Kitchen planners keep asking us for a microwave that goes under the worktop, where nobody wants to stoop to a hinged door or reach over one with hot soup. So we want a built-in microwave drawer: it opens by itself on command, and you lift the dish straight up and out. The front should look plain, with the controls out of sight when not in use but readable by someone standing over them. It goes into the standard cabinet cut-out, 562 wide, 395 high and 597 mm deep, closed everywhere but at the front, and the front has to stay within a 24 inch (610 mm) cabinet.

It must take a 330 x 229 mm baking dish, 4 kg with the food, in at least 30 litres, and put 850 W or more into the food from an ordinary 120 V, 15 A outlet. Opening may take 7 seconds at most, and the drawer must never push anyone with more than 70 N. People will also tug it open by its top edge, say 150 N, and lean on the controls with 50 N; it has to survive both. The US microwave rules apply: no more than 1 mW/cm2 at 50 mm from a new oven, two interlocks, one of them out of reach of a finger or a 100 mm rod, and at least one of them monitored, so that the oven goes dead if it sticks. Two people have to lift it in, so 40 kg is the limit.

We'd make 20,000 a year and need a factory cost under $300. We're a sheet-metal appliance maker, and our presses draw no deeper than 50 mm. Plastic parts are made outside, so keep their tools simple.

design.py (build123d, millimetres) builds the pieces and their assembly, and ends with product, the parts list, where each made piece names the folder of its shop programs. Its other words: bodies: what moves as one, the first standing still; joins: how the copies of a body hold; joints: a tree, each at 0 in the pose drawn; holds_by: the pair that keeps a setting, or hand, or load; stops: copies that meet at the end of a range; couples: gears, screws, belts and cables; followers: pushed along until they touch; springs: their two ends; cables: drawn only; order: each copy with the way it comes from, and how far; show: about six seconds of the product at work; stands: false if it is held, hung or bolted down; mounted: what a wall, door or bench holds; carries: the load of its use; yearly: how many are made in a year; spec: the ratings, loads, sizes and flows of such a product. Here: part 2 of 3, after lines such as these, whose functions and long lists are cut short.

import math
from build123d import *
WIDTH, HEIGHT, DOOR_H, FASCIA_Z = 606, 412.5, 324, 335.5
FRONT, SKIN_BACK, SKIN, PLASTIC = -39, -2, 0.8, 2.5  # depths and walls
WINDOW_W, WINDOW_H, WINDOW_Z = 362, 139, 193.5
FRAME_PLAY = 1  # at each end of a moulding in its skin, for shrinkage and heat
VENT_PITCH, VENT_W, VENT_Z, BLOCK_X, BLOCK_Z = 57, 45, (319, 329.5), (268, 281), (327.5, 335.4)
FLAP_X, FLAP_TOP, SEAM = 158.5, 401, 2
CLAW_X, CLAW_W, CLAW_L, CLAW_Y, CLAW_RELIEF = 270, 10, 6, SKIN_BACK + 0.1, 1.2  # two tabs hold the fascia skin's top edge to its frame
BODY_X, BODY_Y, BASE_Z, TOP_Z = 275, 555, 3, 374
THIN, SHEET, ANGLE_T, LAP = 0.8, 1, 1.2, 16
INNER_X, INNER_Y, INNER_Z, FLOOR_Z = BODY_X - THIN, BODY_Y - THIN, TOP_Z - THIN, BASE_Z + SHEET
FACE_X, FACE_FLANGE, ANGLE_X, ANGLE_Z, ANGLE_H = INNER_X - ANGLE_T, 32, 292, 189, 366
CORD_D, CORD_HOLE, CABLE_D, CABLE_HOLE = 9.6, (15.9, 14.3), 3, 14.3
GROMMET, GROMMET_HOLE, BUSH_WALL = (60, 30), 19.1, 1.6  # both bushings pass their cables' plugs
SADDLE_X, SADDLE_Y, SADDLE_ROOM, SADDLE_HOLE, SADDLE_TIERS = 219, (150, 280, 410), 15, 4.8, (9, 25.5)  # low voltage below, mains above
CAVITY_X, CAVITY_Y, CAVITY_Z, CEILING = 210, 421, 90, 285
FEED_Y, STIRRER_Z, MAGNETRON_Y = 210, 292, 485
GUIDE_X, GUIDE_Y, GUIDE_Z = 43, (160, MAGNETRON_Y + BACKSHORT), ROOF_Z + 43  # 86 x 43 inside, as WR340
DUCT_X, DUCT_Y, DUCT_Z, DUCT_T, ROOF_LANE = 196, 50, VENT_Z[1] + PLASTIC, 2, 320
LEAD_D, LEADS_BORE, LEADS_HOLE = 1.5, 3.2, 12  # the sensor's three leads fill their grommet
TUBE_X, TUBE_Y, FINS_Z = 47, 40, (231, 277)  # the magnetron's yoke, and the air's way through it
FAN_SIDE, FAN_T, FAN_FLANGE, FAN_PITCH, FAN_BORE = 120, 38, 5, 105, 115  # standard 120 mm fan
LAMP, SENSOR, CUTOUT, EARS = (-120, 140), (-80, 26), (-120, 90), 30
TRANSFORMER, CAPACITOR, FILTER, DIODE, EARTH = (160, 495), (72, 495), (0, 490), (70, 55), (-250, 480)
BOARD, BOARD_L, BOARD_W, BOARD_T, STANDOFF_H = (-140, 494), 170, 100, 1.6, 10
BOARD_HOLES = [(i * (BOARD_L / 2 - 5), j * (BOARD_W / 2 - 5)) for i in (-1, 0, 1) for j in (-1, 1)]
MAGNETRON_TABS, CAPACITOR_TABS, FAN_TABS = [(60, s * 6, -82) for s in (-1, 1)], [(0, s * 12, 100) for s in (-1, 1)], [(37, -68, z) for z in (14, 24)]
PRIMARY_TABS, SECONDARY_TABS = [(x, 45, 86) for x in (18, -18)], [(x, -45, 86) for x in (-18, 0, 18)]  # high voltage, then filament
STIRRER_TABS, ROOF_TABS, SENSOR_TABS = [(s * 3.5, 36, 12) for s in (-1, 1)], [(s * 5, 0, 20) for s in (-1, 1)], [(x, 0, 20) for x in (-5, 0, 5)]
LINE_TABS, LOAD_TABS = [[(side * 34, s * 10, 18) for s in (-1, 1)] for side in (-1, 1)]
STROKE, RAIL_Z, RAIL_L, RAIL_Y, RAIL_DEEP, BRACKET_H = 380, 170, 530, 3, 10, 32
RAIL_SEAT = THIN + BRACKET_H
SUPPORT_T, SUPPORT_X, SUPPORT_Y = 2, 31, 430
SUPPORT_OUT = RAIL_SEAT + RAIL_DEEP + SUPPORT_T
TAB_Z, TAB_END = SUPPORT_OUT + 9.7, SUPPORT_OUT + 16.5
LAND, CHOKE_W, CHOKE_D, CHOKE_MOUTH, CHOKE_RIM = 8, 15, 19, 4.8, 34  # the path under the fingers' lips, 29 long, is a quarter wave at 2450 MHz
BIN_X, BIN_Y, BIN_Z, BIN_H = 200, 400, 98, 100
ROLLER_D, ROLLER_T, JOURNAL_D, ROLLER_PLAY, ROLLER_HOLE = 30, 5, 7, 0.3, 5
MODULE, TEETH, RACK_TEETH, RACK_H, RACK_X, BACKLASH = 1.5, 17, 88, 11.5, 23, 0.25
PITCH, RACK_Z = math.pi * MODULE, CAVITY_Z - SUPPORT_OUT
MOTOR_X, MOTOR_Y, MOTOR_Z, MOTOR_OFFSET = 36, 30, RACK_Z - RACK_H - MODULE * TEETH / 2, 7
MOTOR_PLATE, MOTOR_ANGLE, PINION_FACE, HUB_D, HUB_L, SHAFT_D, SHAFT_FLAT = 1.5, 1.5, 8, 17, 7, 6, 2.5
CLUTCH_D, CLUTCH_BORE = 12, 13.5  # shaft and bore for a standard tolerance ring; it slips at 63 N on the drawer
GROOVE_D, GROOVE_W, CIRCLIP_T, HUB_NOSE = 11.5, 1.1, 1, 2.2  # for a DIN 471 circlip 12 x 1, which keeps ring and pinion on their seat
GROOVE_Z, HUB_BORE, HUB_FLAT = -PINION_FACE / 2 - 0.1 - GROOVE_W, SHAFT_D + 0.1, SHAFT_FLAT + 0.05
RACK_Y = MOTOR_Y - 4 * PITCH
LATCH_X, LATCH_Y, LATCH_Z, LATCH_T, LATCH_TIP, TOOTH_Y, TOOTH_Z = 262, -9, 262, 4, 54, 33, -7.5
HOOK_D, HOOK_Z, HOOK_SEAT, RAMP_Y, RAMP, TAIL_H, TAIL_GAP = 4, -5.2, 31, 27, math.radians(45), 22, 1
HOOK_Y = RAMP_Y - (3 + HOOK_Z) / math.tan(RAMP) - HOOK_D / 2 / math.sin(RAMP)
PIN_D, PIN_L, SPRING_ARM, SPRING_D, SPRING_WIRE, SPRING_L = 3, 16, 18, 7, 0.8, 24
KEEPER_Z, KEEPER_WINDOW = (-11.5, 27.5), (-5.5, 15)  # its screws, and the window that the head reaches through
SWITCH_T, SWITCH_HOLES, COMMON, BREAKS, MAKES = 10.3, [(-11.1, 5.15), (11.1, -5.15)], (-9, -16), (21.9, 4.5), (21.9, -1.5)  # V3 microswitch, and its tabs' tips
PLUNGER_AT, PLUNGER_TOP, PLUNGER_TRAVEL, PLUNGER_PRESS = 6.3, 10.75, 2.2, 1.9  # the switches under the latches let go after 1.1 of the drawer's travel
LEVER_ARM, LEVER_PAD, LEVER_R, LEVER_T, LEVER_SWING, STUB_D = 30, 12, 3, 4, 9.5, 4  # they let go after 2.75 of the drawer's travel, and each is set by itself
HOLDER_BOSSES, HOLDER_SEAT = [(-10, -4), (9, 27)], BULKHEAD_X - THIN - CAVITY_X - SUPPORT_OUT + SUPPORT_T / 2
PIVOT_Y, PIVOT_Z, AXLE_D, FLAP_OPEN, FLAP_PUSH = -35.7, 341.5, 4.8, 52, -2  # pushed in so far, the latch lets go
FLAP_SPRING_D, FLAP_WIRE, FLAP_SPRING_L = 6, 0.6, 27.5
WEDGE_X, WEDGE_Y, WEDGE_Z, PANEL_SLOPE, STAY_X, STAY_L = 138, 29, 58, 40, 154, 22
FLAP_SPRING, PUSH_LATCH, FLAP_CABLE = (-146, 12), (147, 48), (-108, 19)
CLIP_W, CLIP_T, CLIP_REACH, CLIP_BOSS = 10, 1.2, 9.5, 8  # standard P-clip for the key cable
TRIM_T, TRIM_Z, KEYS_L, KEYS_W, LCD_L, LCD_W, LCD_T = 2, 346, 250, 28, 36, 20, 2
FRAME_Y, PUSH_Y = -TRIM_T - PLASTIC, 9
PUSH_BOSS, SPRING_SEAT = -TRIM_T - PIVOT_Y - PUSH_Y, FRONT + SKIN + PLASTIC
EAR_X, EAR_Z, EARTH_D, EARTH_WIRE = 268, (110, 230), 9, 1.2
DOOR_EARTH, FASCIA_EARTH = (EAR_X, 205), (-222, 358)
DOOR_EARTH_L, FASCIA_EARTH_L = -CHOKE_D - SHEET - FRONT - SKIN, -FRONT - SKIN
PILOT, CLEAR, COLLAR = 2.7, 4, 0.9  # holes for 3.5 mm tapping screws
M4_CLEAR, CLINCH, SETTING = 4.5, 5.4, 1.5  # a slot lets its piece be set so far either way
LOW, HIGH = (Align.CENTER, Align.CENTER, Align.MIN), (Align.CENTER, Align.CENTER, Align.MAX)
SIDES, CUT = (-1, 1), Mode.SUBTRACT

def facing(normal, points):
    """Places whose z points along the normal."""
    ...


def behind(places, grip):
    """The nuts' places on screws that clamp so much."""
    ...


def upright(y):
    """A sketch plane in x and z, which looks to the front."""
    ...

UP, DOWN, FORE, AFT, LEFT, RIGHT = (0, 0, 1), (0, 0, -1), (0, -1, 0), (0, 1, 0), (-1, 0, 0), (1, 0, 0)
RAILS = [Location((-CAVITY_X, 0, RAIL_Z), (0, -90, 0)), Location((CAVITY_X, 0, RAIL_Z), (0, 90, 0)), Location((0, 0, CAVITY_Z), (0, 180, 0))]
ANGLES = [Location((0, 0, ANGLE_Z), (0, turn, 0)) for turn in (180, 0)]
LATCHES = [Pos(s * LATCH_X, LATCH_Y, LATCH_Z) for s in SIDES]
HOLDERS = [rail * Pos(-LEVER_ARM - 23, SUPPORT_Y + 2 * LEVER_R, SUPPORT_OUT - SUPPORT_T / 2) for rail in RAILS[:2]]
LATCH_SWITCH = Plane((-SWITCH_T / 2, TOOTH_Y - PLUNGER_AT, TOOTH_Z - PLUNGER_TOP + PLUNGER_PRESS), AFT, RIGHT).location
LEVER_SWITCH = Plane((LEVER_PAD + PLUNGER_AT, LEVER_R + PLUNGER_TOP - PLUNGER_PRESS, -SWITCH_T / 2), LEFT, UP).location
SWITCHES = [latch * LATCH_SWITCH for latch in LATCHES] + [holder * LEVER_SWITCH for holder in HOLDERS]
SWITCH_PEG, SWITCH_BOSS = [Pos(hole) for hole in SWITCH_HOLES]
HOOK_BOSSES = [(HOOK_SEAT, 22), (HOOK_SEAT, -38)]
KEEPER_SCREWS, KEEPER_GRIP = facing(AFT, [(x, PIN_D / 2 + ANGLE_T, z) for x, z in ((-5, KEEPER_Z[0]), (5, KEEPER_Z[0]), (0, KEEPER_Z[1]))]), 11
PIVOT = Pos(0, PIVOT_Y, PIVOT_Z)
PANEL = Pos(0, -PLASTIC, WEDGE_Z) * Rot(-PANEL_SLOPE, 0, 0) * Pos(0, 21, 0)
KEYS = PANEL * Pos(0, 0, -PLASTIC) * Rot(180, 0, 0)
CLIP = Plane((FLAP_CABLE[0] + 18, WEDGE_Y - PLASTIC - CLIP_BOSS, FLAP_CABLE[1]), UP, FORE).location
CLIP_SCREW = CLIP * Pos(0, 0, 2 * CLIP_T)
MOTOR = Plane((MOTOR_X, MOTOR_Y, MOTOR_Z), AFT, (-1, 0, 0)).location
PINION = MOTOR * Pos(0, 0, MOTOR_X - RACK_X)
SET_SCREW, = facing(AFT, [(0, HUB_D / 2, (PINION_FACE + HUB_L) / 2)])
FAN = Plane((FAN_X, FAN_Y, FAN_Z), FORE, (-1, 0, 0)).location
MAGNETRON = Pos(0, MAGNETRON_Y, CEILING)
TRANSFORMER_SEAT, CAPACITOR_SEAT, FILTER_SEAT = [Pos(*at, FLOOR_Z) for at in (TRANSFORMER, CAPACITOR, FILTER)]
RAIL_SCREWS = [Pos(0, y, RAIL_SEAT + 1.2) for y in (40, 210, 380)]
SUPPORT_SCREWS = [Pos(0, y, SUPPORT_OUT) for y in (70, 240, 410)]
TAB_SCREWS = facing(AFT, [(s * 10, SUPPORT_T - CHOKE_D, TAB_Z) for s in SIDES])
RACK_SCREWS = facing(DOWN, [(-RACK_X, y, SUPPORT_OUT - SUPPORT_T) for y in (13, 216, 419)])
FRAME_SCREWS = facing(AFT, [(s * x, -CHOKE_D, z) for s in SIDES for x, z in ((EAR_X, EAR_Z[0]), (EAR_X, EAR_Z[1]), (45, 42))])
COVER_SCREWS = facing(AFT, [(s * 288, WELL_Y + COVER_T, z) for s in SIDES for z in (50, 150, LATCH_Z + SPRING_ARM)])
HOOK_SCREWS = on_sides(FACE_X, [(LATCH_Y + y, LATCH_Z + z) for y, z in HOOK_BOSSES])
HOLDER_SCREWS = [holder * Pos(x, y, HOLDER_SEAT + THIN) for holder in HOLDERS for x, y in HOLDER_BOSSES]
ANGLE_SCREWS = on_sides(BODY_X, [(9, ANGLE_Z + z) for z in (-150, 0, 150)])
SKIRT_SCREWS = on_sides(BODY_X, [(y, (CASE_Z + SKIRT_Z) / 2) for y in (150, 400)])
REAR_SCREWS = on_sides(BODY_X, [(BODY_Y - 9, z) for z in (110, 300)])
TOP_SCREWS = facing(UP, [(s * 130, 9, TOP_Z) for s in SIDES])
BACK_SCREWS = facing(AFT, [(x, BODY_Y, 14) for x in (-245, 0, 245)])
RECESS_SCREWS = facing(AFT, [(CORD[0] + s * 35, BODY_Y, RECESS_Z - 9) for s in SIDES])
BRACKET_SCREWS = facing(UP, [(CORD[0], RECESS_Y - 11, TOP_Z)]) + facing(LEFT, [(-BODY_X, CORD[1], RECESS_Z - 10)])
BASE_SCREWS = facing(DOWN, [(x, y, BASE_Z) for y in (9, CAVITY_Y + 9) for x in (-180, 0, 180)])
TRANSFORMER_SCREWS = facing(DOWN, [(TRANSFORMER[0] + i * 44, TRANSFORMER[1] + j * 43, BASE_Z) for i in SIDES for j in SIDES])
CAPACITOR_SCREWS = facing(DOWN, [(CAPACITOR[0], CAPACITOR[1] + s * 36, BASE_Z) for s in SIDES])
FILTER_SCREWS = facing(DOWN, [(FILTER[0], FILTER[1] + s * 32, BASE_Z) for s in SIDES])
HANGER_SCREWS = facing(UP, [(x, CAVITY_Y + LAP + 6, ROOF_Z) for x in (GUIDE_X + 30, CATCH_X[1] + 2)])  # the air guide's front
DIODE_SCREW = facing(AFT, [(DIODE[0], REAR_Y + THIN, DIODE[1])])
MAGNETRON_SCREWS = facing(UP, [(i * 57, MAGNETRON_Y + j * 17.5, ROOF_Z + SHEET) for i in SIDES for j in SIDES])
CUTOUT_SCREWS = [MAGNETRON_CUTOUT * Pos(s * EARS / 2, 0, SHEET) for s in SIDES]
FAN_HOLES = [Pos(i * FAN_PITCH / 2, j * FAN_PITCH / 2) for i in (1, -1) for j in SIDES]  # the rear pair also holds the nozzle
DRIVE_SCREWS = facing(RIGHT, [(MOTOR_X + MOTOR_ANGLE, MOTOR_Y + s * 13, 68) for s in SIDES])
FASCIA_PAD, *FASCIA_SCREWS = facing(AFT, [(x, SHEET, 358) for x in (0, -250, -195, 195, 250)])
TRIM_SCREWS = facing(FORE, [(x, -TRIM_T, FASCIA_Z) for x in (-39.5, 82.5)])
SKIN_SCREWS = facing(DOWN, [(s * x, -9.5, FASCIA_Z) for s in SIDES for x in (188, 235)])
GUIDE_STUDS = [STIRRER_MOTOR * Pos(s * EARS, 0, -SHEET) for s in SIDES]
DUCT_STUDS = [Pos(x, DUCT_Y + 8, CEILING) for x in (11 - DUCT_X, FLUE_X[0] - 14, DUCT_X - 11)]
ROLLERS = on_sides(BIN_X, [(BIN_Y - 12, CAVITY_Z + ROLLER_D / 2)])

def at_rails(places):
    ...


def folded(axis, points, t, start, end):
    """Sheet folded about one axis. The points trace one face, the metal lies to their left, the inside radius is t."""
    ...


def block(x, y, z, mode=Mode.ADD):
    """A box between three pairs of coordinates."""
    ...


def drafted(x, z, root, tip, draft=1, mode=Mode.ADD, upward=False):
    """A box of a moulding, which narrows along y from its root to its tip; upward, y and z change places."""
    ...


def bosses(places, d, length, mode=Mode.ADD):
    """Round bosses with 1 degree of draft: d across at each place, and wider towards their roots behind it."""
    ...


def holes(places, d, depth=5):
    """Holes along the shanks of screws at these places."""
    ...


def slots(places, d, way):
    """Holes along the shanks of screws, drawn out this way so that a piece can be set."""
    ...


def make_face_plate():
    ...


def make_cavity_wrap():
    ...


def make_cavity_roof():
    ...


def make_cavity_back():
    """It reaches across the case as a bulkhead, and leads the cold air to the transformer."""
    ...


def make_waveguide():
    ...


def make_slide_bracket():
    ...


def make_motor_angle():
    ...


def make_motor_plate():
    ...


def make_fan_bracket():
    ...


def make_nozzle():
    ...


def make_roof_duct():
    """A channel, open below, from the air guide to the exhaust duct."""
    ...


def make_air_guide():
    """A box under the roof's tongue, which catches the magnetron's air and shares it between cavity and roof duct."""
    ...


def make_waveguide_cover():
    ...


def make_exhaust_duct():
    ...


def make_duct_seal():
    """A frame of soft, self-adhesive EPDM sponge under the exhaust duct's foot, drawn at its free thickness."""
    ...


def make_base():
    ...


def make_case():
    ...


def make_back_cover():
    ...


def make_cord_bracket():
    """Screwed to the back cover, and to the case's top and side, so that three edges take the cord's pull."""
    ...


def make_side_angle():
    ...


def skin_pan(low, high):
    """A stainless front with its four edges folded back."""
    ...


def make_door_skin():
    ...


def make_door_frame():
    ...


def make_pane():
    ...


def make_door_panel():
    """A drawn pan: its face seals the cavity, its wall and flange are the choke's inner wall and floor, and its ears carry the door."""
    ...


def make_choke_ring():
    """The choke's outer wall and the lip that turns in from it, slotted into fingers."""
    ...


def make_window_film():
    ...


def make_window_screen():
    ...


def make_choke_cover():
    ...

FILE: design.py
def hem(middle, outward, length, t):
    """A wall's upper edge turned right over, so that a hand meets no cut edge. The middle lies on the wall's outer face."""
    with BuildSketch(Plane(middle, outward, Vector(outward).cross(Vector(UP))), mode=Mode.PRIVATE) as section:
        with Locations((t, 0)):
            Circle(2 * t)
            Circle(t, mode=CUT)
            Rectangle(4 * t, 2 * t, align=(Align.CENTER, Align.MAX), mode=CUT)
        with Locations((2.5 * t, 0)):
            Rectangle(t, 6 * t, align=(Align.CENTER, Align.MAX))
    extrude(section.sketch, length / 2, both=True)

def make_container():
    side, rear, front = BIN_Z + BIN_H, BIN_Z + 26, BIN_X - 13
    with BuildPart() as box:
        folded("y", [(-BIN_X, side), (-BIN_X, BIN_Z), (BIN_X, BIN_Z), (BIN_X, side)], THIN, 2 * THIN, BIN_Y - 2 * THIN)
        folded("x", [(LAP, BIN_Z), (BIN_Y, BIN_Z), (BIN_Y, rear)], THIN, 2 * THIN - BIN_X, BIN_X - 2 * THIN)
        folded("x", [(0, BIN_Z + LAP), (0, BIN_Z), (LAP, BIN_Z)], THIN, 1 - front, front - 1)
        hem((0, BIN_Y, rear), AFT, 2 * BIN_X - 4 * THIN, THIN)
        for s in SIDES:
            folded("z", [(s * front, 0), (s * BIN_X, 0), (s * BIN_X, LAP)][::s], THIN, BIN_Z + 3, side - 2)
            hem((s * BIN_X, BIN_Y / 2, side), (s, 0, 0), BIN_Y - 4 * THIN, THIN)
        holes(ROLLERS, ROLLER_HOLE)
    return box.part


def make_roller():
    with BuildPart() as roller:
        Cylinder(ROLLER_D / 2, ROLLER_T)
        fillet(roller.edges().filter_by(GeomType.CIRCLE), 1)
        Cylinder((JOURNAL_D + ROLLER_PLAY) / 2, ROLLER_T, mode=CUT)
        with BuildSketch(Plane.XY.offset(ROLLER_T / 4), Plane.XY.offset(-ROLLER_T / 2)):
            Circle(ROLLER_D / 2 - PLASTIC)
            Circle(JOURNAL_D / 2 + PLASTIC, mode=CUT)
        extrude(amount=ROLLER_T / 4, mode=CUT)
    return roller.part


def make_tray():
    length, width, depth, wall = 2 * BIN_X - 9, BIN_Y - 22, 12, 2.2
    with BuildPart() as tray:
        with BuildSketch():
            RectangleRounded(length, width, 12)
        extrude(amount=depth, taper=-10)
        with BuildSketch(Plane.XY.offset(wall)):
            RectangleRounded(length - 1.7 * wall, width - 1.7 * wall, 10)
        extrude(amount=depth - wall, taper=-10, mode=CUT)
        fillet(tray.edges().group_by(Axis.Z)[1], 2)
        fillet(tray.edges().group_by(Axis.Z)[0], 2 + wall)
    return tray.part


def make_support_angle():
    tab, lip = SUPPORT_T - CHOKE_D, RAIL_SEAT + 0.5
    with BuildPart() as angle:
        folded("y", [(SUPPORT_X, lip), (SUPPORT_X, SUPPORT_OUT), (-SUPPORT_X, SUPPORT_OUT), (-SUPPORT_X, lip)], SUPPORT_T, tab + SUPPORT_T, SUPPORT_Y)
        folded("x", [(SUPPORT_Y, SUPPORT_OUT), (tab, SUPPORT_OUT), (tab, TAB_END)], SUPPORT_T, 2 * SUPPORT_T - SUPPORT_X, SUPPORT_X - 2 * SUPPORT_T)
        holes(SUPPORT_SCREWS, M4_CLEAR)
        holes(RACK_SCREWS[1:2], 3.2)
        slots(RACK_SCREWS[::2], 3.2, AFT)  # the rack grows with heat
        slots(TAB_SCREWS, M4_CLEAR, UP)  # these set the door to the slides' spacing
    return angle.part


def make_rack():
    root, tip, slope = RACK_H - 1.25 * MODULE, RACK_H + MODULE, math.tan(math.radians(20))
    start, end, half = RACK_Y - PITCH / 2, RACK_Y + (RACK_TEETH - 0.5) * PITCH, (PITCH / 2 - BACKLASH) / 2
    with BuildPart() as rack:
        with BuildSketch(Plane.YZ):
            Polygon((start, 0), (end, 0), (end, root), (start, root), align=None)
            with Locations(*[(RACK_Y + i * PITCH, 0) for i in range(RACK_TEETH)]):
                Polygon(*[(s * (half + (RACK_H - z) * slope), z) for s, z in ((1, root), (1, tip), (-1, tip), (-1, root))], align=None)
        extrude(amount=6, both=True)
        with BuildSketch(), Locations((0, (start + end) / 2)):
            Rectangle(11, end - start)
        extrude(amount=tip, taper=1, mode=Mode.INTERSECT)
        screws = [Pos(0, place.position.Y) for place in RACK_SCREWS]
        with BuildSketch():  # cored out between the screws
            for a, b in zip(screws, screws[1:]):
                with Locations((a.position + b.position) / 2):
                    SlotOverall((b.position - a.position).length - 7, 7, rotation=90)
        extrude(amount=root - 2.2, taper=1, mode=CUT)
        holes([place * Rot(180, 0, 0) for place in screws], 2.3, 8)
    return rack.part


def flatted(d, flat):
    """A round section with a flat, this far from its middle towards +y."""
    with BuildSketch(mode=Mode.PRIVATE) as section:
        Circle(d / 2)
        with Locations((0, flat)):
            Rectangle(d, d, align=(Align.CENTER, Align.MIN), mode=CUT)
    return section.sketch

def make_pinion():
    pitch, angle = MODULE * TEETH / 2, math.radians(20)
    base, root, tip = pitch * math.cos(angle), pitch - 1.25 * MODULE, pitch + MODULE

    def flank(r, turn, side):
        pressure = math.acos(min(1, base / r))
        half = math.pi / 2 / TEETH + math.tan(angle) - angle - math.tan(pressure) + pressure
        return Vector(r, 0).rotate(Axis.Z, turn + side * math.degrees(half))

    step, radii = 360 / TEETH, (base, (base + tip) / 2, tip)
    with BuildPart() as pinion:
        with BuildSketch():
            with BuildLine():
                for turn in [step * (i + 0.5) - 90 for i in range(TEETH)]:
                    ThreePointArc([flank(r, turn, -1) for r in radii])
                    Line(flank(tip, turn, -1), flank(tip, turn, 1))
                    ThreePointArc([flank(r, turn, 1) for r in radii])
                    Polyline(flank(base, turn, 1), flank(root, turn, 1), flank(root, turn + step, -1), flank(base, turn + step, -1))
            make_face()
        extrude(amount=PINION_FACE / 2, both=True)
        Cylinder(CLUTCH_BORE / 2, PINION_FACE, mode=CUT)
    return pinion.part


def make_clutch_hub():
    with BuildPart() as hub:
        Cylinder(CLUTCH_D / 2, PINION_FACE)
        with Locations((0, 0, -PINION_FACE / 2)):  # the nose stands over the shaft's round part
            Cylinder(CLUTCH_D / 2, HUB_NOSE, align=HIGH)
            Cylinder(HUB_BORE / 2, HUB_NOSE, align=HIGH, mode=CUT)
        with BuildSketch(Plane.XY.offset(GROOVE_Z)):
            Circle(CLUTCH_D / 2)
            Circle(GROOVE_D / 2, mode=CUT)
        extrude(amount=GROOVE_W, mode=CUT)
        with Locations((0, 0, PINION_FACE / 2)):
            Cylinder(HUB_D / 2, HUB_L, align=LOW)
        extrude(flatted(HUB_BORE, HUB_FLAT), PINION_FACE + HUB_L, both=True, mode=CUT)
        holes([SET_SCREW], 3, HUB_D / 2)
    return hub.part


def make_latch_head():
    tail, seat = PIN_D / 2 - TAIL_GAP, SPRING_SEAT + SPRING_L - LATCH_Y
    ramp_foot = RAMP_Y - (3 + TOOTH_Z) / math.tan(RAMP)
    with BuildPart() as head:
        with BuildSketch(Plane.YZ) as profile:
            Polygon((seat, -3), (RAMP_Y, -3), (ramp_foot, TOOTH_Z), (TOOTH_Y + 1.5, TOOTH_Z), (LATCH_TIP, 0), (LATCH_TIP, 4), (tail, 12), (tail, TAIL_H), (seat, TAIL_H), align=None)
            fillet(profile.vertices().filter_by(lambda v: v.Y < TAIL_H), 0.8)
            Circle(4.4)
            Circle(PIN_D / 2 + 0.1, mode=CUT)
        extrude(amount=LATCH_T / 2, both=True)
        with Locations(Location((0, seat, SPRING_ARM), (90, 0, 0))):
            Cone(1.9, 1.4, 3, align=LOW)
    return head.part


def make_latch_keeper():
    """It holds the latch head's pin in its bed; with the drawer out, the head's tail rests on it, just under the upper screw."""
    with BuildPart() as keeper:
        with BuildSketch(upright(PIN_D / 2 + ANGLE_T)) as outline:
            with Locations((0, sum(KEEPER_Z) / 2)):
                Rectangle(21, KEEPER_Z[1] - KEEPER_Z[0] + 11)
            with Locations((0, sum(KEEPER_WINDOW) / 2)):
                Rectangle(LATCH_T + 1, KEEPER_WINDOW[1] - KEEPER_WINDOW[0], mode=CUT)
            fillet(outline.vertices(), 1)
        extrude(amount=ANGLE_T)
        holes(KEEPER_SCREWS, CLEAR)
    return keeper.part


def mounts(seats, height, peg, screw):
    """On a plate: the bosses that hang it on a flange, and a peg and a screw's boss for its switch."""
    bosses(seats, 7, height)
    bosses([peg * Pos(0, 0, 6)], 2.8, 6)
    bosses(behind([screw], 9.5), 6, 9.5 - PLASTIC)
    with Locations(*seats):
        Cone(PILOT / 2 - 0.15, PILOT / 2 + 0.05, height, align=HIGH, mode=CUT)
    holes([screw], 2.3, 9.5)


def make_latch_hook(side=1):
    seat, flange = -SWITCH_T / 2, FACE_X - SHEET - LATCH_X
    with BuildPart() as hook:
        with BuildSketch(Plane.YZ.offset(seat)), Locations((34, -8)):
            RectangleRounded(42, 74, 4)
        extrude(amount=-PLASTIC)
        mounts(facing(RIGHT, [(flange, y, z) for y, z in HOOK_BOSSES]), flange - seat, LATCH_SWITCH * SWITCH_PEG, LATCH_SWITCH * SWITCH_BOSS)
        with Locations(*facing(RIGHT, [(seat, HOOK_Y, HOOK_Z)])):
            Cylinder(HOOK_D / 2, 8, align=LOW)
    return hook.part if side > 0 else hook.part.mirror(Plane.YZ)


def make_switch_holder():
    seat = -SWITCH_T / 2
    with BuildPart() as holder:
        with BuildSketch(Plane.XY.offset(seat)) as outline:
            Polygon((-16, -10), (16, -10), (16, 2), (33, 2), (33, 33), (-16, 33), align=None)
            fillet(outline.vertices(), 3)
        extrude(amount=-PLASTIC)
        mounts([Pos(x, y, HOLDER_SEAT) for x, y in HOLDER_BOSSES], HOLDER_SEAT - seat, LEVER_SWITCH * SWITCH_PEG, LEVER_SWITCH * SWITCH_BOSS)
        bosses([Pos(0, 0, -seat)], STUB_D, SWITCH_T)
        bosses([Rot(0, 0, -LEVER_SWING) * Pos(LEVER_PAD, -LEVER_R - 1.55, LEVER_T / 2)], 3, LEVER_T / 2 - seat)  # the lever's stop
    return holder.part


def make_switch_lever():
    """The support angle's rear end pushes its nose, and its back presses the plunger; the cavity back's flange keeps it on its stub."""
    with BuildPart() as lever:
        with BuildSketch():
            Polygon((0, -LEVER_R), (LEVER_ARM, -LEVER_R), (LEVER_ARM, 0), (LEVER_PAD + 3, LEVER_R), (0, LEVER_R), align=None)
            with Locations((LEVER_ARM, -LEVER_R)):
                Circle(LEVER_R)
        extrude(amount=LEVER_T / 2, both=True)
        bosses([Pos(0, 0, HOLDER_SEAT - 0.3)], 7.4, HOLDER_SEAT - 0.3)
        bosses([Location((0, 0, 0.1 - SWITCH_T / 2), (180, 0, 0))], 7.7, SWITCH_T / 2 - 0.1)
        bosses([Pos(0, 0, HOLDER_SEAT)], STUB_D - 0.15, HOLDER_SEAT + SWITCH_T / 2, CUT)
    return lever.part


def make_spring(length, d=SPRING_D, wire=SPRING_WIRE):
    with BuildPart() as spring:
        Cylinder(d / 2, length, align=LOW)
        Cylinder(d / 2 - wire, length, align=LOW, mode=CUT)
    return spring.part


def make_fascia_skin(bent=True):
    """Its two tabs are stamped straight, and bent down behind the frame once it is on."""
    root, straight = SKIN_BACK - CLAW_RELIEF, CLAW_Y + CLAW_L - 3 * SKIN + math.pi / 2 * 1.5 * SKIN
    with BuildPart() as skin:
        skin_pan(FASCIA_Z, HEIGHT)
        with BuildSketch(upright(0)), Locations((0, FASCIA_Z)):
            RectangleRounded(2 * (FLAP_X + SEAM), 2 * (FLAP_TOP + SEAM - FASCIA_Z), 4)
        extrude(amount=-FRONT, mode=CUT)
        slots(SKIN_SCREWS, 3.2, RIGHT)  # the frame grows with heat
        for left, right in [(s * CLAW_X - CLAW_W / 2, s * CLAW_X + CLAW_W / 2) for s in SIDES]:
            block((left - CLAW_RELIEF, right + CLAW_RELIEF), (root, SKIN_BACK), (HEIGHT - SKIN, HEIGHT), CUT)
            if bent:
                folded("x", [(CLAW_Y + SKIN, HEIGHT - CLAW_L), (CLAW_Y + SKIN, HEIGHT), (root, HEIGHT)], SKIN, left, right)
            else:
                block((left, right), (root, straight), (HEIGHT - SKIN, HEIGHT))
    return skin.part


def make_fascia_frame():
    half, low, high, face = WIDTH / 2 - SKIN - FRAME_PLAY, FASCIA_Z + SKIN, HEIGHT - SKIN - 0.5, FRONT + SKIN
    stay_z = PIVOT_Z + Vector(0, STAY_L, 2).rotate(Axis.X, FLAP_OPEN).Z
    cheek_x, stop_x, stop_z = (FLAP_X + 0.1, FLAP_X + 3.6), (STAY_X - 1.4, STAY_X + 1.4), (stay_z - 0.2, stay_z + 20)
    latch, spring = [(x, PIVOT_Z + z) for x, z in (PUSH_LATCH, FLAP_SPRING)]
    with BuildPart() as frame:
        drafted((-half, half), (low, high), -TRIM_T, face, 0.6)
        fillet(frame.edges().group_by(Axis.Y)[0], 0.5)
        drafted((2.6 - half, half - 2.6), (low + 2.6, high - 2.6), FRAME_Y, face, -0.6, CUT)
        drafted((-FLAP_X - 1, FLAP_X + 1), (low - 1, low + 6), -TRIM_T, face, -0.6, CUT)
        for s in SIDES:  # the flap's bearings and stops
            drafted([s * x for x in cheek_x], (low + 1, PIVOT_Z + 6), FRAME_Y, face, 0.6)
            block((s * FLAP_X, s * (FLAP_X + 5)), (face, PIVOT_Y), (PIVOT_Z - AXLE_D / 2 - 0.1, PIVOT_Z + AXLE_D / 2 + 0.1), CUT)
            holes(facing((s, 0, 0), [(s * (FLAP_X + 4), PIVOT_Y, PIVOT_Z)]), AXLE_D + 0.2)
            for xs, zs in ((stop_x, stop_z), ((STAY_X, cheek_x[1]), (stop_z[0], stop_z[0] + PLASTIC)), (cheek_x, (PIVOT_Z, stop_z[1]))):
                drafted([s * x for x in xs], zs, FRAME_Y, PIVOT_Y + 8, 0.6)  # the stop, and the ledge and cheek that tie it to the bearing
        for place in SKIN_SCREWS:
            drafted((place.position.X - 3, place.position.X + 3), (low + 1, low + 9), FRAME_Y, place.position.Y - 3)
        bosses([place * Pos(0, 0, -SHEET) for place in FASCIA_SCREWS + [FASCIA_PAD]], 7, TRIM_T)
        bosses(behind(FASCIA_SCREWS, 11), 7, 6)
        bosses(facing(FORE, [(latch[0], PIVOT_Y + PUSH_Y, latch[1])]), 12, PUSH_BOSS - PLASTIC)
        bosses(facing(AFT, [(latch[0], -TRIM_T, latch[1])]), 7.95, PUSH_BOSS, CUT)
        bosses(facing(FORE, [(spring[0], FRAME_Y - 18, spring[1])]), 3.6, 18)
        bosses(facing(FORE, [(FASCIA_EARTH[0], FRAME_Y - 20, FASCIA_EARTH[1])]), EARTH_D + 4.6, 20)
        bosses(facing(AFT, [(FASCIA_EARTH[0], -TRIM_T, FASCIA_EARTH[1])]), EARTH_D + 0.6, 20 + PLASTIC, CUT)
        holes(facing(FORE, [(FLAP_CABLE[0], FRAME_Y, PIVOT_Z + FLAP_CABLE[1])]), 15)
        holes(FASCIA_SCREWS, PILOT, 11)
        holes(SKIN_SCREWS, 2.3, 10)
    return frame.part


def make_vent_trim():
    lip_x, lip_z, top = 178, VENT_Z[1], TRIM_Z
    with BuildPart() as trim:
        with BuildSketch(upright(0)):
            for left, right, bottom in ((0, BLOCK_X[1] - 1, FASCIA_Z), (0, lip_x, lip_z), (0, 11, 326.5), (181, 217, 328.5), (218, 245, 328.5), (246, BLOCK_X[0] + 1, 328.5)):
                for s in SIDES:
                    with Locations((s * (left + right) / 2 if left else 0, (bottom + top) / 2)):
                        RectangleRounded(right - left if left else 2 * right, top - bottom, 1)
        extrude(amount=TRIM_T)
        for s in SIDES:  # the hollow end blocks
            for wall, mode in ((0, Mode.ADD), (1.5, CUT)):
                drafted((s * (BLOCK_X[0] + wall), s * (BLOCK_X[1] - wall)), (BLOCK_Z[0] + wall, BLOCK_Z[1] - wall), 0, wall - 7, mode=mode)
        drafted((-lip_x, lip_x), (lip_z, lip_z + 1.5), -TRIM_T, -14, 0.6)
        for i in range(-3, 4):  # the lip's gussets
            with Locations(Location((i * 50, -TRIM_T, lip_z + 1.3), (90, 0, 0))):
                Cone(1.2, 0.2, 9, align=LOW)
        holes(TRIM_SCREWS, CLEAR)
    return trim.part


def make_flap_skin():
    with BuildPart() as skin:
        with BuildSketch(upright(FRONT + SKIN - PIVOT_Y)) as outline:
            with Locations((0, (FLAP_TOP + FASCIA_Z) / 2 - PIVOT_Z)):
                Rectangle(2 * FLAP_X, FLAP_TOP - FASCIA_Z)
            fillet(outline.vertices().group_by(Axis.Y)[-1], 3)
            fillet(outline.vertices().group_by(Axis.Y)[0], 1)
        extrude(amount=SKIN)
    return skin.part


def make_wedge(inset=0):
    """The flap's body under its sloping panel, or the hollow in it."""
    with BuildPart() as wedge:
        drafted((inset - WEDGE_X, WEDGE_X - inset), (inset - 5, WEDGE_Z), -PLASTIC, WEDGE_Y - inset)
        split(bisect_by=Plane(PANEL).offset(-inset), keep=Keep.BOTTOM)
    return wedge.part


def cable_notch():
    """Opens the wedge's back and floor, so that the key cable touches neither as the flap swings."""
    drafted((FLAP_CABLE[0] - 8, FLAP_CABLE[0] + 8), (-6, 27), WEDGE_Y, 14, mode=CUT)


def make_flap_housing():
    seat = FRAME_Y - FLAP_SPRING_L - PIVOT_Y
    with BuildPart() as housing:
        block((0.3 - FLAP_X, FLAP_X - 0.3), (-PLASTIC, 0), (-5, WEDGE_Z + 0.5))
        add(make_wedge())
        add(make_wedge(PLASTIC), mode=CUT)
        middle = (PANEL * Pos(0, 0, -PLASTIC / 2)).position.Z
        drafted((-LCD_L / 2 - 2, LCD_L / 2 + 2), (middle - 8.5, middle + 8.5), 0, WEDGE_Y, mode=CUT)
        cable_notch()
        bosses([CLIP], 7, CLIP_BOSS)
        holes([CLIP], PILOT, CLIP_BOSS)
        for s in SIDES:
            with Locations(*facing((s, 0, 0), [(s * (STAY_X + 1), 0, 0)])):
                Cylinder(AXLE_D / 2, 11, align=LOW)
            for y, thick, top in ((0, 3.4, 20), (STAY_L, 2.9, 2)):  # the stay, a web that meets the frame's stop
                with BuildSketch(upright(y)), Locations((s * STAY_X, top)):
                    Rectangle(thick, top + 4.5 - y / 80, align=(Align.CENTER, Align.MAX))
            loft(ruled=True)
        bosses(facing(AFT, [(FLAP_SPRING[0], seat, FLAP_SPRING[1])]), 6, seat)
        with Locations(*facing(AFT, [(FLAP_SPRING[0], seat, FLAP_SPRING[1])])):
            Cone(2.35, 1.6, 6, align=LOW)
        bosses(facing(AFT, [(PUSH_LATCH[0], 3, PUSH_LATCH[1])]), 8, 3)
        with Locations(*facing(FORE, [(PUSH_LATCH[0], -PLASTIC, PUSH_LATCH[1])])):
            CounterBoreHole(2.1, 3.6, 1.2, PLASTIC + 3)  # the skin shuts the strike's head in
    return housing.part


def make_key_board():
    with BuildPart() as board:
        Box(KEYS_L, KEYS_W, BOARD_T, align=LOW)
    return board.part


def make_power_board():
    with BuildPart() as board:
        Box(BOARD_L, BOARD_W, BOARD_T, align=LOW)
        holes([Pos(x, y, BOARD_T) for x, y in BOARD_HOLES], 3.2)
    return board.part


def make_screw(d, length, head_d, head_h, point=0.0):
    with BuildPart() as screw:
        Cylinder(d / 2, length - point, align=HIGH)
        if point:
            with Locations((0, 0, -length)):
                Cone(d / 10, d / 2, point, align=LOW)
        Cylinder(head_d / 2, head_h, align=LOW)
        fillet(screw.edges().group_by(Axis.Z)[-1], head_h / 3)
        with Locations((0, 0, head_h)), PolarLocations(0, 2, angular_range=180):
            Box(head_d / 2, d / 5, head_h / 2, align=HIGH, mode=CUT)
    return screw.part


def make_ring(d, height, bore=0.0):
    with BuildPart() as ring:
        Cylinder(d / 2, height, align=LOW)
        if bore:
            Cylinder(bore / 2, height, align=LOW, mode=CUT)
    return ring.part


def make_nut(d, flats, height):
    with BuildPart() as nut:
        with BuildSketch():
            RegularPolygon(flats / 2, 6, major_radius=False)
            Circle(d / 2, mode=CUT)
        extrude(amount=height)
    return nut.part


def make_flange_nut():
    with BuildPart() as nut:
        add(make_nut(4, 7, 4.6))
        add(make_ring(10, THIN, 4))
    return nut.part


def make_clinch_nut():
    with BuildPart() as nut:
        Cylinder(3.95, 2, align=LOW)
        Cylinder(2.7, 0.9, align=HIGH)
        Cylinder(2, 4, mode=CUT)
    return nut.part


def barb(hole, grip):
    """A split stem that snaps through a hole."""
    Cylinder(hole / 2 - 0.05, grip, align=HIGH)
    with Locations((0, 0, -grip)):
        Cone(hole / 2 - 0.8, hole / 2 + 0.4, 4, align=HIGH)
        Box(1.2, 2 * hole, 4, align=HIGH, mode=CUT)


def make_push_rivet():
    with BuildPart() as rivet:
        Cone(4.5, 3, 1.5, align=LOW)
        barb(CLEAR, 2 * SHEET)
    return rivet.part


def make_roller_pin():
    with BuildPart() as pin:
        Cylinder(JOURNAL_D / 2, ROLLER_T + ROLLER_PLAY, align=LOW)
        with Locations((0, 0, ROLLER_T + ROLLER_PLAY)):
            Cylinder(5.5, 1.5, align=LOW)
        barb(ROLLER_HOLE, THIN)
    return pin.part


def make_saddle():
    with BuildPart() as saddle:
        with BuildSketch(Plane.XZ), Locations(*[(0, z) for z in SADDLE_TIERS]):
            RectangleRounded(SADDLE_ROOM + 3, SADDLE_ROOM + 3, 2.5)
            RectangleRounded(SADDLE_ROOM, SADDLE_ROOM, 1, mode=CUT)
        extrude(amount=3, both=True)
        barb(SADDLE_HOLE, SHEET + THIN)
    return saddle.part


def ball_rows(radius, start, end, mode):
    with Locations(*facing(AFT, [(s * 14.8, start, RAIL_SEAT + 5.8) for s in SIDES])):
        Cylinder(radius, end - start, align=LOW, mode=mode)


def make_fixed_rail():
    top = RAIL_SEAT + RAIL_DEEP - 0.8
    with BuildPart() as rail:
        folded("y", [(-17.5, top), (-17.5, RAIL_SEAT), (17.5, RAIL_SEAT), (17.5, top)], 1.2, RAIL_Y, RAIL_Y + RAIL_L)
        ball_rows(2, RAIL_Y + 5, RAIL_Y + 145, Mode.ADD)
        block((-6, 6), (RAIL_Y + RAIL_L - 1.2, RAIL_Y + RAIL_L), (RAIL_SEAT, top))
        holes(RAIL_SCREWS, 4.3)
    return rail.part


def make_moving_rail():
    web = RAIL_SEAT + RAIL_DEEP
    with BuildPart() as rail:
        folded("y", [(13.3, RAIL_SEAT + 3.2), (13.3, web), (-13.3, web), (-13.3, RAIL_SEAT + 3.2)], 1.2, RAIL_Y, RAIL_Y + RAIL_L - 3)
        ball_rows(2.05, RAIL_Y, RAIL_Y + RAIL_L, CUT)
        with Locations(*SUPPORT_SCREWS), Locations((0, 0, -SUPPORT_T)):
            Cylinder(3.5, 4, align=HIGH)
        holes(SUPPORT_SCREWS, 4, 6)
        holes([place * Pos(0, 0, RAIL_DEEP) for place in RAIL_SCREWS], 10)
    return rail.part


def make_gear_motor():
    with BuildPart() as motor:
        with Locations((0, -MOTOR_OFFSET)):
            Cylinder(18.5, 24, align=HIGH)
            Cylinder(17.25, 55, align=HIGH)
            Cylinder(12, 68, align=HIGH)  # the encoder and its plug
            with PolarLocations(15.5, 6, 30):
                Cylinder(1.5, 6, mode=CUT)
        Cylinder(6, 6, align=LOW)
        Cylinder(3.03, 12, mode=CUT)
    return motor.part


def make_motor_shaft():
    with BuildPart() as shaft:
        with BuildSketch(Plane.XY.offset(-5.9)):
            Circle(SHAFT_D / 2)
        extrude(amount=14.9)
        with BuildSketch(Plane.XY.offset(9)):
            add(flatted(SHAFT_D, SHAFT_FLAT))
        extrude(amount=13)
    return shaft.part


def ears(pitch, hole):
    Box(pitch + 8, 9, SHEET, align=LOW)
    holes([Pos(s * pitch / 2, 0, SHEET) for s in SIDES], hole)


def tabs(tips, way, across, width=6.3):
    """Push-on tabs that point this way."""
    with Locations(*[Plane(tip, across, way).location for tip in tips]):
        Box(width, 0.8, 12, align=HIGH)


def make_stirrer_motor():
    with BuildPart() as motor:
        Cylinder(24.5, 19, align=LOW)
        fillet(motor.edges().group_by(Axis.Z)[-1], 1.5)
        ears(2 * EARS, 4.2)
        block((-7, 7), (20, 29), (7, 17))
        tabs(STIRRER_TABS, AFT, UP, 4.8)
        Cylinder(4.05, 16, mode=CUT)
    return motor.part

def make_stirrer_shaft():
    with BuildPart() as shaft:
        with BuildSketch(Plane.XY.offset(THIN)):
            Circle(4)
        extrude(amount=GUIDE_Z + SHEET + 7.9 - STIRRER_Z - THIN)
        with BuildSketch(Plane.XY.offset(THIN)):
            add(flatted(5.7, 2.35))
        extrude(amount=0.1 - THIN)
        holes([Rot(180, 0, 0)], PILOT, 11)
    return shaft.part


def make_eared_unit(length, width, ends=ROOF_TABS):
    """A cut-out, sensor or lamp: a body between two ears, with tabs for flag receptacles on top."""
    with BuildPart() as unit:
        with BuildSketch():
            RectangleRounded(length, width, 6)
        extrude(amount=12)
        ears(EARS, 3.4)
        tabs(ends, UP, AFT)
    return unit.part


def nuts(unit, places, grip, depth):
    """The M4 bosses of a bought unit under these screws."""
    with Locations(*[unit.inverse() * place * Pos(0, 0, -grip) for place in places]):
        Cylinder(4, depth, align=HIGH)
        Cylinder(2, depth, align=HIGH, mode=CUT)


def make_magnetron():
    with BuildPart() as tube:
        block((-TUBE_X, TUBE_X), (-TUBE_Y, TUBE_Y), (-60, 0))
        with Locations(*[(0, 0, FINS_Z[1] - CEILING - 6.6 * i) for i in range(7)]):  # the gaps between the fins
            Box(2 * TUBE_X, 2 * TUBE_Y - 3, 6, align=HIGH, mode=CUT)
        bosses([MAGNETRON.inverse() * place * Pos(0, 0, -SHEET) for place in CUTOUT_SCREWS], 6, 7)
        Cylinder(20, 60, align=HIGH)
        block((-65, 65), (-25, 25), (-1.5, 0))
        block((-35, 35), (-35, 35), (-102, -60))
        block((35, 52), (-13, 13), (-90, -74))
        tabs(MAGNETRON_TABS, RIGHT, UP)
        Cylinder(14.5, SHEET, align=LOW)  # the spigot; the roof squeezes the mesh gasket round it flush
        Cylinder(7.5, 28, align=LOW)  # the antenna
        nuts(MAGNETRON, MAGNETRON_SCREWS, 2 * SHEET, 4)
        holes([MAGNETRON.inverse() * place for place in CUTOUT_SCREWS], 3, 8)
    return tube.part


def make_transformer():
    with BuildPart() as transformer:
        for z in (22, 52):
            with BuildSketch(Plane.XY.offset(z)):
                RectangleRounded(70, 108, 16)
            extrude(amount=24)
        block((-52.5, 52.5), (-36, 36), (0, 92))
        block((-52.5, 52.5), (-50, 50), (0, 3))
        tabs(PRIMARY_TABS + SECONDARY_TABS, UP, RIGHT)
        nuts(TRANSFORMER_SEAT, TRANSFORMER_SCREWS, SHEET, 5)
    return transformer.part


def make_capacitor():
    with BuildPart() as can:
        with BuildSketch():
            SlotOverall(54, 34, rotation=90)
        extrude(amount=90)
        block((-10, 10), (-43, 43), (0, 3))
        with Locations(*CAPACITOR_TABS):
            Cylinder(6, 10, align=HIGH)
        nuts(CAPACITOR_SEAT, CAPACITOR_SCREWS, SHEET, 5)
    return can.part


def make_filter():
    with BuildPart() as can:
        with BuildSketch():
            RectangleRounded(46, 50, 4)
        extrude(amount=30)
        block((-10, 10), (-39, 39), (0, 1))
        tabs(LINE_TABS, LEFT, UP)
        tabs(LOAD_TABS, RIGHT, UP)
        nuts(FILTER_SEAT, FILTER_SCREWS, SHEET, 5)
    return can.part


def make_diode():
    with BuildPart() as diode:
        Cylinder(4.25, THIN, align=LOW)
        folded("y", [(0, 0), (8, 0), (8, 13), (14, 13)], THIN, -1.5, 1.5)  # the lead holds the live end off the sheet
        block((12, 34), (-3.75, 3.75), (10, 17.5))
        holes([Pos(0, 0, THIN)], CLEAR)
    return diode.part


def make_fan_frame():
    with BuildPart() as frame:
        with BuildSketch(Plane.XY, Plane.XY.offset(FAN_T - FAN_FLANGE)):
            RectangleRounded(FAN_SIDE, FAN_SIDE, 6)
        extrude(amount=FAN_FLANGE)
        Cylinder(FAN_SIDE / 2 - 0.2, FAN_T, align=LOW)
        block((30, 44), (-60, -40), (10, 28))
        tabs(FAN_TABS, FORE, RIGHT, 2.8)
        Cylinder(FAN_BORE / 2, FAN_T, align=LOW, mode=CUT)
        Cylinder(32, 5, align=LOW)
        with PolarLocations(44, 3):
            Box(30, 5, 5, align=LOW)
        Cylinder(4, 20, align=LOW)
        with Locations(*FAN_HOLES):
            Cylinder(2.15, FAN_T, align=LOW, mode=CUT)
    return frame.part


def make_fan_rotor():
    with BuildPart() as rotor:
        with Locations((0, 0, 21.5)):
            Cylinder(32, 31)
            with PolarLocations(41, 5):
                Box(26, 36, 1.5, rotation=(45, 0, 0))
        Cylinder(4.05, 20.1, align=LOW, mode=CUT)
    return rotor.part


def make_switch():
    with BuildPart() as switch:
        Box(27.8, 15.9, SWITCH_T, align=LOW)
        fillet(switch.edges().filter_by(Axis.Z), 1)
        holes([Pos(x, y, SWITCH_T) for x, y in SWITCH_HOLES], 3.1, SWITCH_T)
        holes(facing(AFT, [(PLUNGER_AT, 7.95, SWITCH_T / 2)]), 3.4, 6)
        tabs([(*COMMON, SWITCH_T / 2)], FORE, UP, 4.8)
        tabs([(*tip, SWITCH_T / 2) for tip in (BREAKS, MAKES)], RIGHT, UP, 4.8)
    return switch.part


def make_plunger():
    with BuildPart() as plunger:
        with Locations(*facing(AFT, [(PLUNGER_AT, PLUNGER_TOP, SWITCH_T / 2)])):
            Cylinder(1.6, 6, align=HIGH)
        fillet(plunger.edges().group_by(Axis.Y)[-1], 1)
    return plunger.part


def make_push_latch():
    grip = PUSH_BOSS + 0.05
    with BuildPart() as latch:
        Cylinder(3.95, grip, align=HIGH)
        Cylinder(5.5, 3, align=LOW)
        with Locations((0, 0, -grip)):
            Cone(3.6, 4.4, 1.7, align=HIGH)
            Box(5.5, 9, 16, mode=CUT)
        holes([Pos(0, 0, 3)], 4.5, 4 - PUSH_LATCH[1] * math.radians(FLAP_PUSH))
    return latch.part


def make_strike():
    with BuildPart() as strike:
        with Locations((0, 0, -PLASTIC)):
            Cylinder(3.5, 1.2, align=LOW)
            Cylinder(2, PLASTIC + 6, align=LOW)
        with Locations((0, 0, 6)):
            Cone(2, 1, 4, align=LOW)
    return strike.part


def make_slab(length, width, thickness):
    with BuildPart() as slab:
        Box(length, width, thickness, align=LOW)
    return slab.part


def make_bush(hole, flats, panel, cable, head, length):
    with BuildPart() as bush:
        Cylinder(hole / 2 - 0.1, panel + 0.1, align=HIGH)
        with Locations((0, 0, -panel - 0.1)):
            Cone(hole / 2 - 0.9, hole / 2 + 0.5, length - head - panel - 0.1, align=HIGH)
        Box(2 * hole, flats - 0.2, 2 * length, mode=Mode.INTERSECT)
        Cylinder(hole / 2 + 1.5, head, align=LOW)
        Cylinder(cable / 2, 2 * length, mode=CUT)
    return bush.part


def make_bushing(hole, panel):
    return make_bush(hole, hole + 2, panel, hole - 2 * BUSH_WALL, 1.5, 8)


def make_lead_grommet():
    with BuildPart() as grommet:
        with Locations((0, 0, 0), (0, 0, -DUCT_T - 2)):
            Cylinder(LEADS_HOLE / 2 + 2, 2, align=LOW)
        fillet(grommet.edges().filter_by(GeomType.CIRCLE), 0.8)
        Cylinder(LEADS_HOLE / 2, DUCT_T, align=HIGH)
        Cylinder(LEADS_BORE / 2, 10, mode=CUT)
    return grommet.part


def make_cable_clip():
    """A P-clip, closed; the screw stands at the origin, and the cable runs along y."""
    radius = CABLE_D / 2 + CLIP_T
    with BuildPart() as clip:
        with BuildSketch(Plane.XZ):
            with Locations((-CLIP_REACH, 0)):
                Rectangle(CLIP_REACH + 5, 2 * CLIP_T, align=(Align.MIN, Align.MIN))
            with Locations((-CLIP_REACH, radius)):
                Circle(radius)
                Circle(CABLE_D / 2, mode=CUT)
        extrude(amount=CLIP_W / 2, both=True)
        fillet(clip.edges().filter_by(Axis.Z).group_by(Axis.X)[-1], 4)
        holes([Pos(0, 0, 2 * CLIP_T)], 4.4)
    return clip.part


def make_circlip():  # DIN 471, 12 x 1
    inner, gap, lug = GROOVE_D / 2, 3.3, 3.3
    with BuildPart() as circlip:
        with BuildSketch():
            with Locations((0, 0.4)):
                Circle(inner + 1.4)
            Rectangle(gap + 2 * lug, inner + lug, align=(Align.CENTER, Align.MAX))
            Circle(inner + lug, mode=Mode.INTERSECT)
            Circle(inner, mode=CUT)
            Rectangle(gap, inner + lug, align=(Align.CENTER, Align.MAX), mode=CUT)
            with Locations(*[(s * (gap + lug) / 2, -6.6) for s in SIDES]):  # for the pliers
                Circle(0.85, mode=CUT)
        extrude(amount=CIRCLIP_T)
    return circlip.part


def make_plug():  # NEMA 5-15P
    with BuildPart() as plug:
        Box(26, 27, 26, align=LOW)
        fillet(plug.edges().filter_by(Axis.Z), 6)
        Cone(11, 6, 46, align=LOW)
        with Locations(*[(s * 6.35, 5.2) for s in SIDES]):
            Box(1.52, 6.35, 17.5, align=HIGH)
        with Locations((0, -6.7)):
            Cylinder(4.75 / 2, 20.6, align=HIGH)
    return plug.part


def make_ring_terminal():
    with BuildPart() as terminal:
        Cylinder(4.25, THIN, align=LOW)
        block((0, 9), (-1.7, 1.7), (0, THIN))
        with Locations(Location((7.8, 0, 2), (0, 90, 0))):
            Cylinder(2.45, 10.5, align=LOW)
        holes([Pos(0, 0, THIN)], 4.3)
    return terminal.part


FASTENERS = {  # machine screws that have no toothed nut carry a locking patch
    "Screw": {"Frame screw": FRAME_SCREWS, "Cover screw": COVER_SCREWS, "Hook screw": HOOK_SCREWS, "Holder screw": HOLDER_SCREWS,
              "Diode screw": DIODE_SCREW, "Fascia screw": FASCIA_SCREWS, "Recess screw": RECESS_SCREWS, "Back screw": BACK_SCREWS,
              "Case screw": ANGLE_SCREWS + SKIRT_SCREWS + REAR_SCREWS + TOP_SCREWS + BRACKET_SCREWS,
              "Hanger screw": HANGER_SCREWS, "Clip screw": [PIVOT * CLIP_SCREW]},
    "Flat screw": {"Slide screw": at_rails(RAIL_SCREWS), "Stirrer screw": facing(DOWN, [(0, FEED_Y, STIRRER_Z)]), "Base screw": BASE_SCREWS,
                   "Keeper screw": [latch * place for latch in LATCHES for place in KEEPER_SCREWS]},
    "Small screw": {"Rack screw": [RAILS[2] * place for place in RACK_SCREWS], "Skin screw": SKIN_SCREWS},
    "M4 screw": {"Rail screw": at_rails(SUPPORT_SCREWS), "Foot screw": TRANSFORMER_SCREWS + CAPACITOR_SCREWS + FILTER_SCREWS,
                 "Magnetron screw": MAGNETRON_SCREWS, "Drive screw": DRIVE_SCREWS},
    "Flange nut": {"Fan nut": [FAN * hole * Pos(0, 0, FAN_FLANGE) for hole in FAN_HOLES],
                   "Stirrer nut": [place * Pos(0, 0, 2 * SHEET) for place in GUIDE_STUDS], "Earth nut": [Pos(*EARTH, FLOOR_Z + 2 * THIN)],
                   "Duct nut": [place * Pos(0, 0, SHEET + DUCT_T) for place in DUCT_STUDS]},
}
SEATS = {piece: sum(groups.values(), []) for piece, groups in FASTENERS.items()}
PLUG = Location((230, BODY_Y + 70, 13.5), (0, -90, -90))

if __name__ == "__main__":
    screw, trim_screw, flat_screw = make_screw(3.5, 9.5, 6.6, 2.9, 2.8), make_screw(3.5, 13, 6.6, 2.9, 2.8), make_screw(3.5, 9.5, 8, 1.5, 2.8)
    small_screw, switch_screw = make_screw(2.9, 9.5, 5.5, 2.4, 2.3), make_screw(2.9, 19, 5.5, 2.4, 2.3)
    m4_screw, tab_screw, fan_screw = make_screw(4, 6, 7.6, 2.2), make_screw(4, 8, 7.6, 2.2), make_screw(4, 12, 7.6, 2.2)
    motor_screw, m3_screw, nut, flange_nut = make_screw(3, 4, 5.6, 2.4), make_screw(3, 6, 5.6, 2.4), make_nut(3, 5.5, 4), make_flange_nut()
    bracket, support, fixed_rail, moving_rail = make_slide_bracket(), make_support_angle(), make_fixed_rail(), make_moving_rail()
    angle, head, spring, pin = make_side_angle(), make_latch_head(), make_spring(SPRING_L), make_ring(PIN_D, PIN_L)
    switch, plunger, holder, lever, cutout = make_switch(), make_plunger(), make_switch_holder(), make_switch_lever(), make_eared_unit(16, 16)
    stud, m4_stud, standoff, keeper = make_ring(3, 8), make_ring(4, 8), make_ring(4.2, STANDOFF_H, 3), make_latch_keeper()
    rivet, roller, roller_pin, saddle, clinch_nut = make_push_rivet(), make_roller(), make_roller_pin(), make_saddle(), make_clinch_nut()
    assembly = Compound(children=[
        Location() * make_face_plate(),  # Face plate-1
        Location() * make_cavity_wrap(),  # Cavity wrap-1
        Location() * make_cavity_roof(),  # Cavity roof-1
        Location() * make_cavity_back(),  # Cavity back-1
        Location() * make_waveguide(),  # Waveguide-1
        *[place * bracket for place in RAILS],  # Slide bracket
        Location() * make_motor_angle(),  # Motor angle-1
        Location() * make_motor_plate(),  # Motor plate-1
        Location() * make_fan_bracket(),  # Fan bracket-1
        FAN * Location((0, 0, -SHEET), (180, 0, 0)) * make_nozzle(),  # Nozzle-1
        Location() * make_roof_duct(),  # Roof duct-1
        Location() * make_air_guide(),  # Air guide-1
        Location() * make_waveguide_cover(),  # Waveguide cover-1
        Location() * make_exhaust_duct(),  # Exhaust duct-1
        Location() * make_duct_seal(),  # Duct seal-1
        Location() * make_base(),  # Base-1
        Location() * make_case(),  # Case-1
        Location() * make_back_cover(),  # Back cover-1
        Location() * make_cord_bracket(),  # Cord bracket-1
        *[place * angle for place in ANGLES],  # Side angle
        Location() * make_door_skin(),  # Door skin-1
        Location() * make_door_frame(),  # Door frame-1
        Location() * make_pane(),  # Pane-1
        Location() * make_door_panel(),  # Door panel-1
        Location() * make_choke_ring(),  # Choke ring-1
        Location((0, -SHEET, WINDOW_Z), (90, 0, 0)) * make_window_screen(),  # Window screen-1
        Location((0, -SHEET, WINDOW_Z), (-90, 0, 0)) * make_window_film(),  # Window film-1
        Location() * make_choke_cover(),  # Choke cover-1
        Location() * make_container(),  # Container-1
        Pos(0, BIN_Y / 2 - 6, BIN_Z + THIN) * make_tray(),  # Tray-1
        *[place * Pos(0, 0, (ROLLER_T + ROLLER_PLAY) / 2) * roller for place in ROLLERS],  # Roller
        *[place * roller_pin for place in ROLLERS],  # Roller pin
        *[place * support for place in RAILS],  # Support angle
        *[place * fixed_rail for place in RAILS],  # Fixed rail
        *[place * moving_rail for place in RAILS],  # Moving rail
        Location((RACK_X, 0, RACK_Z), (0, 180, 0)) * make_rack(),  # Rack-1
        PINION * make_pinion(),  # Pinion-1
        PINION * make_clutch_hub(),  # Clutch hub-1
        PINION * Pos(0, 0, -PINION_FACE / 2) * make_ring(CLUTCH_BORE + 0.04, PINION_FACE, CLUTCH_D - 0.04),  # Tolerance ring-1
        PINION * Pos(0, 0, GROOVE_Z) * make_circlip(),  # Circlip-1

        PINION * SET_SCREW * Cylinder(1.5, HUB_D / 2 - SHAFT_FLAT, align=HIGH),  # Set screw-1
        MOTOR * make_gear_motor(),  # Gear motor-1
        MOTOR * make_motor_shaft(),  # Gear motor shaft-1
        *[place * head for place in LATCHES],  # Latch head
        *[place * Rot(0, 90, 0) * Pos(0, 0, -PIN_L / 2) * pin for place in LATCHES],  # Latch pin
        *[place * keeper for place in LATCHES],  # Latch keeper
        LATCHES[0] * make_latch_hook(-1),  # Left latch hook-1
        LATCHES[1] * make_latch_hook(),  # Right latch hook-1
        *[Location((s * LATCH_X, SPRING_SEAT, LATCH_Z + SPRING_ARM), (-90, 0, 0)) * spring for s in SIDES],  # Latch spring
        Location((FLAP_SPRING[0], FRAME_Y, PIVOT_Z + FLAP_SPRING[1]), (90, 0, 0)) * make_spring(FLAP_SPRING_L, FLAP_SPRING_D, FLAP_WIRE),  # Flap spring-1
        Location((DOOR_EARTH[0], FRONT + SKIN, DOOR_EARTH[1]), (-90, 0, 0)) * make_spring(DOOR_EARTH_L, EARTH_D, EARTH_WIRE),  # Door earth spring-1
        Location((FASCIA_EARTH[0], FRONT + SKIN, FASCIA_EARTH[1]), (-90, 0, 0)) * make_spring(FASCIA_EARTH_L, EARTH_D, EARTH_WIRE),  # Fascia earth spring-1
        *[place * switch for place in SWITCHES],  # Switch
        *[place * Pos(0, -PLUNGER_PRESS) * plunger for place in SWITCHES],  # Switch plunger
        *[place * holder for place in HOLDERS],  # Switch holder
        *[place * lever for place in HOLDERS],  # Switch lever
        Location() * make_fascia_skin(),  # Fascia skin-1
        Location() * make_fascia_frame(),  # Fascia frame-1
        Location() * make_vent_trim(),  # Vent trim-1
        PIVOT * make_flap_skin(),  # Flap skin-1
        PIVOT * make_flap_housing(),  # Flap housing-1
        PIVOT * PANEL * Pos(0, 1.5) * make_slab(2 * WEDGE_X - 4, 34, 2),  # Touch glass-1
        PIVOT * KEYS * make_key_board(),  # Key board-1
        PIVOT * KEYS * Pos(0, 0, -LCD_T) * make_slab(LCD_L, LCD_W, LCD_T),  # Display-1
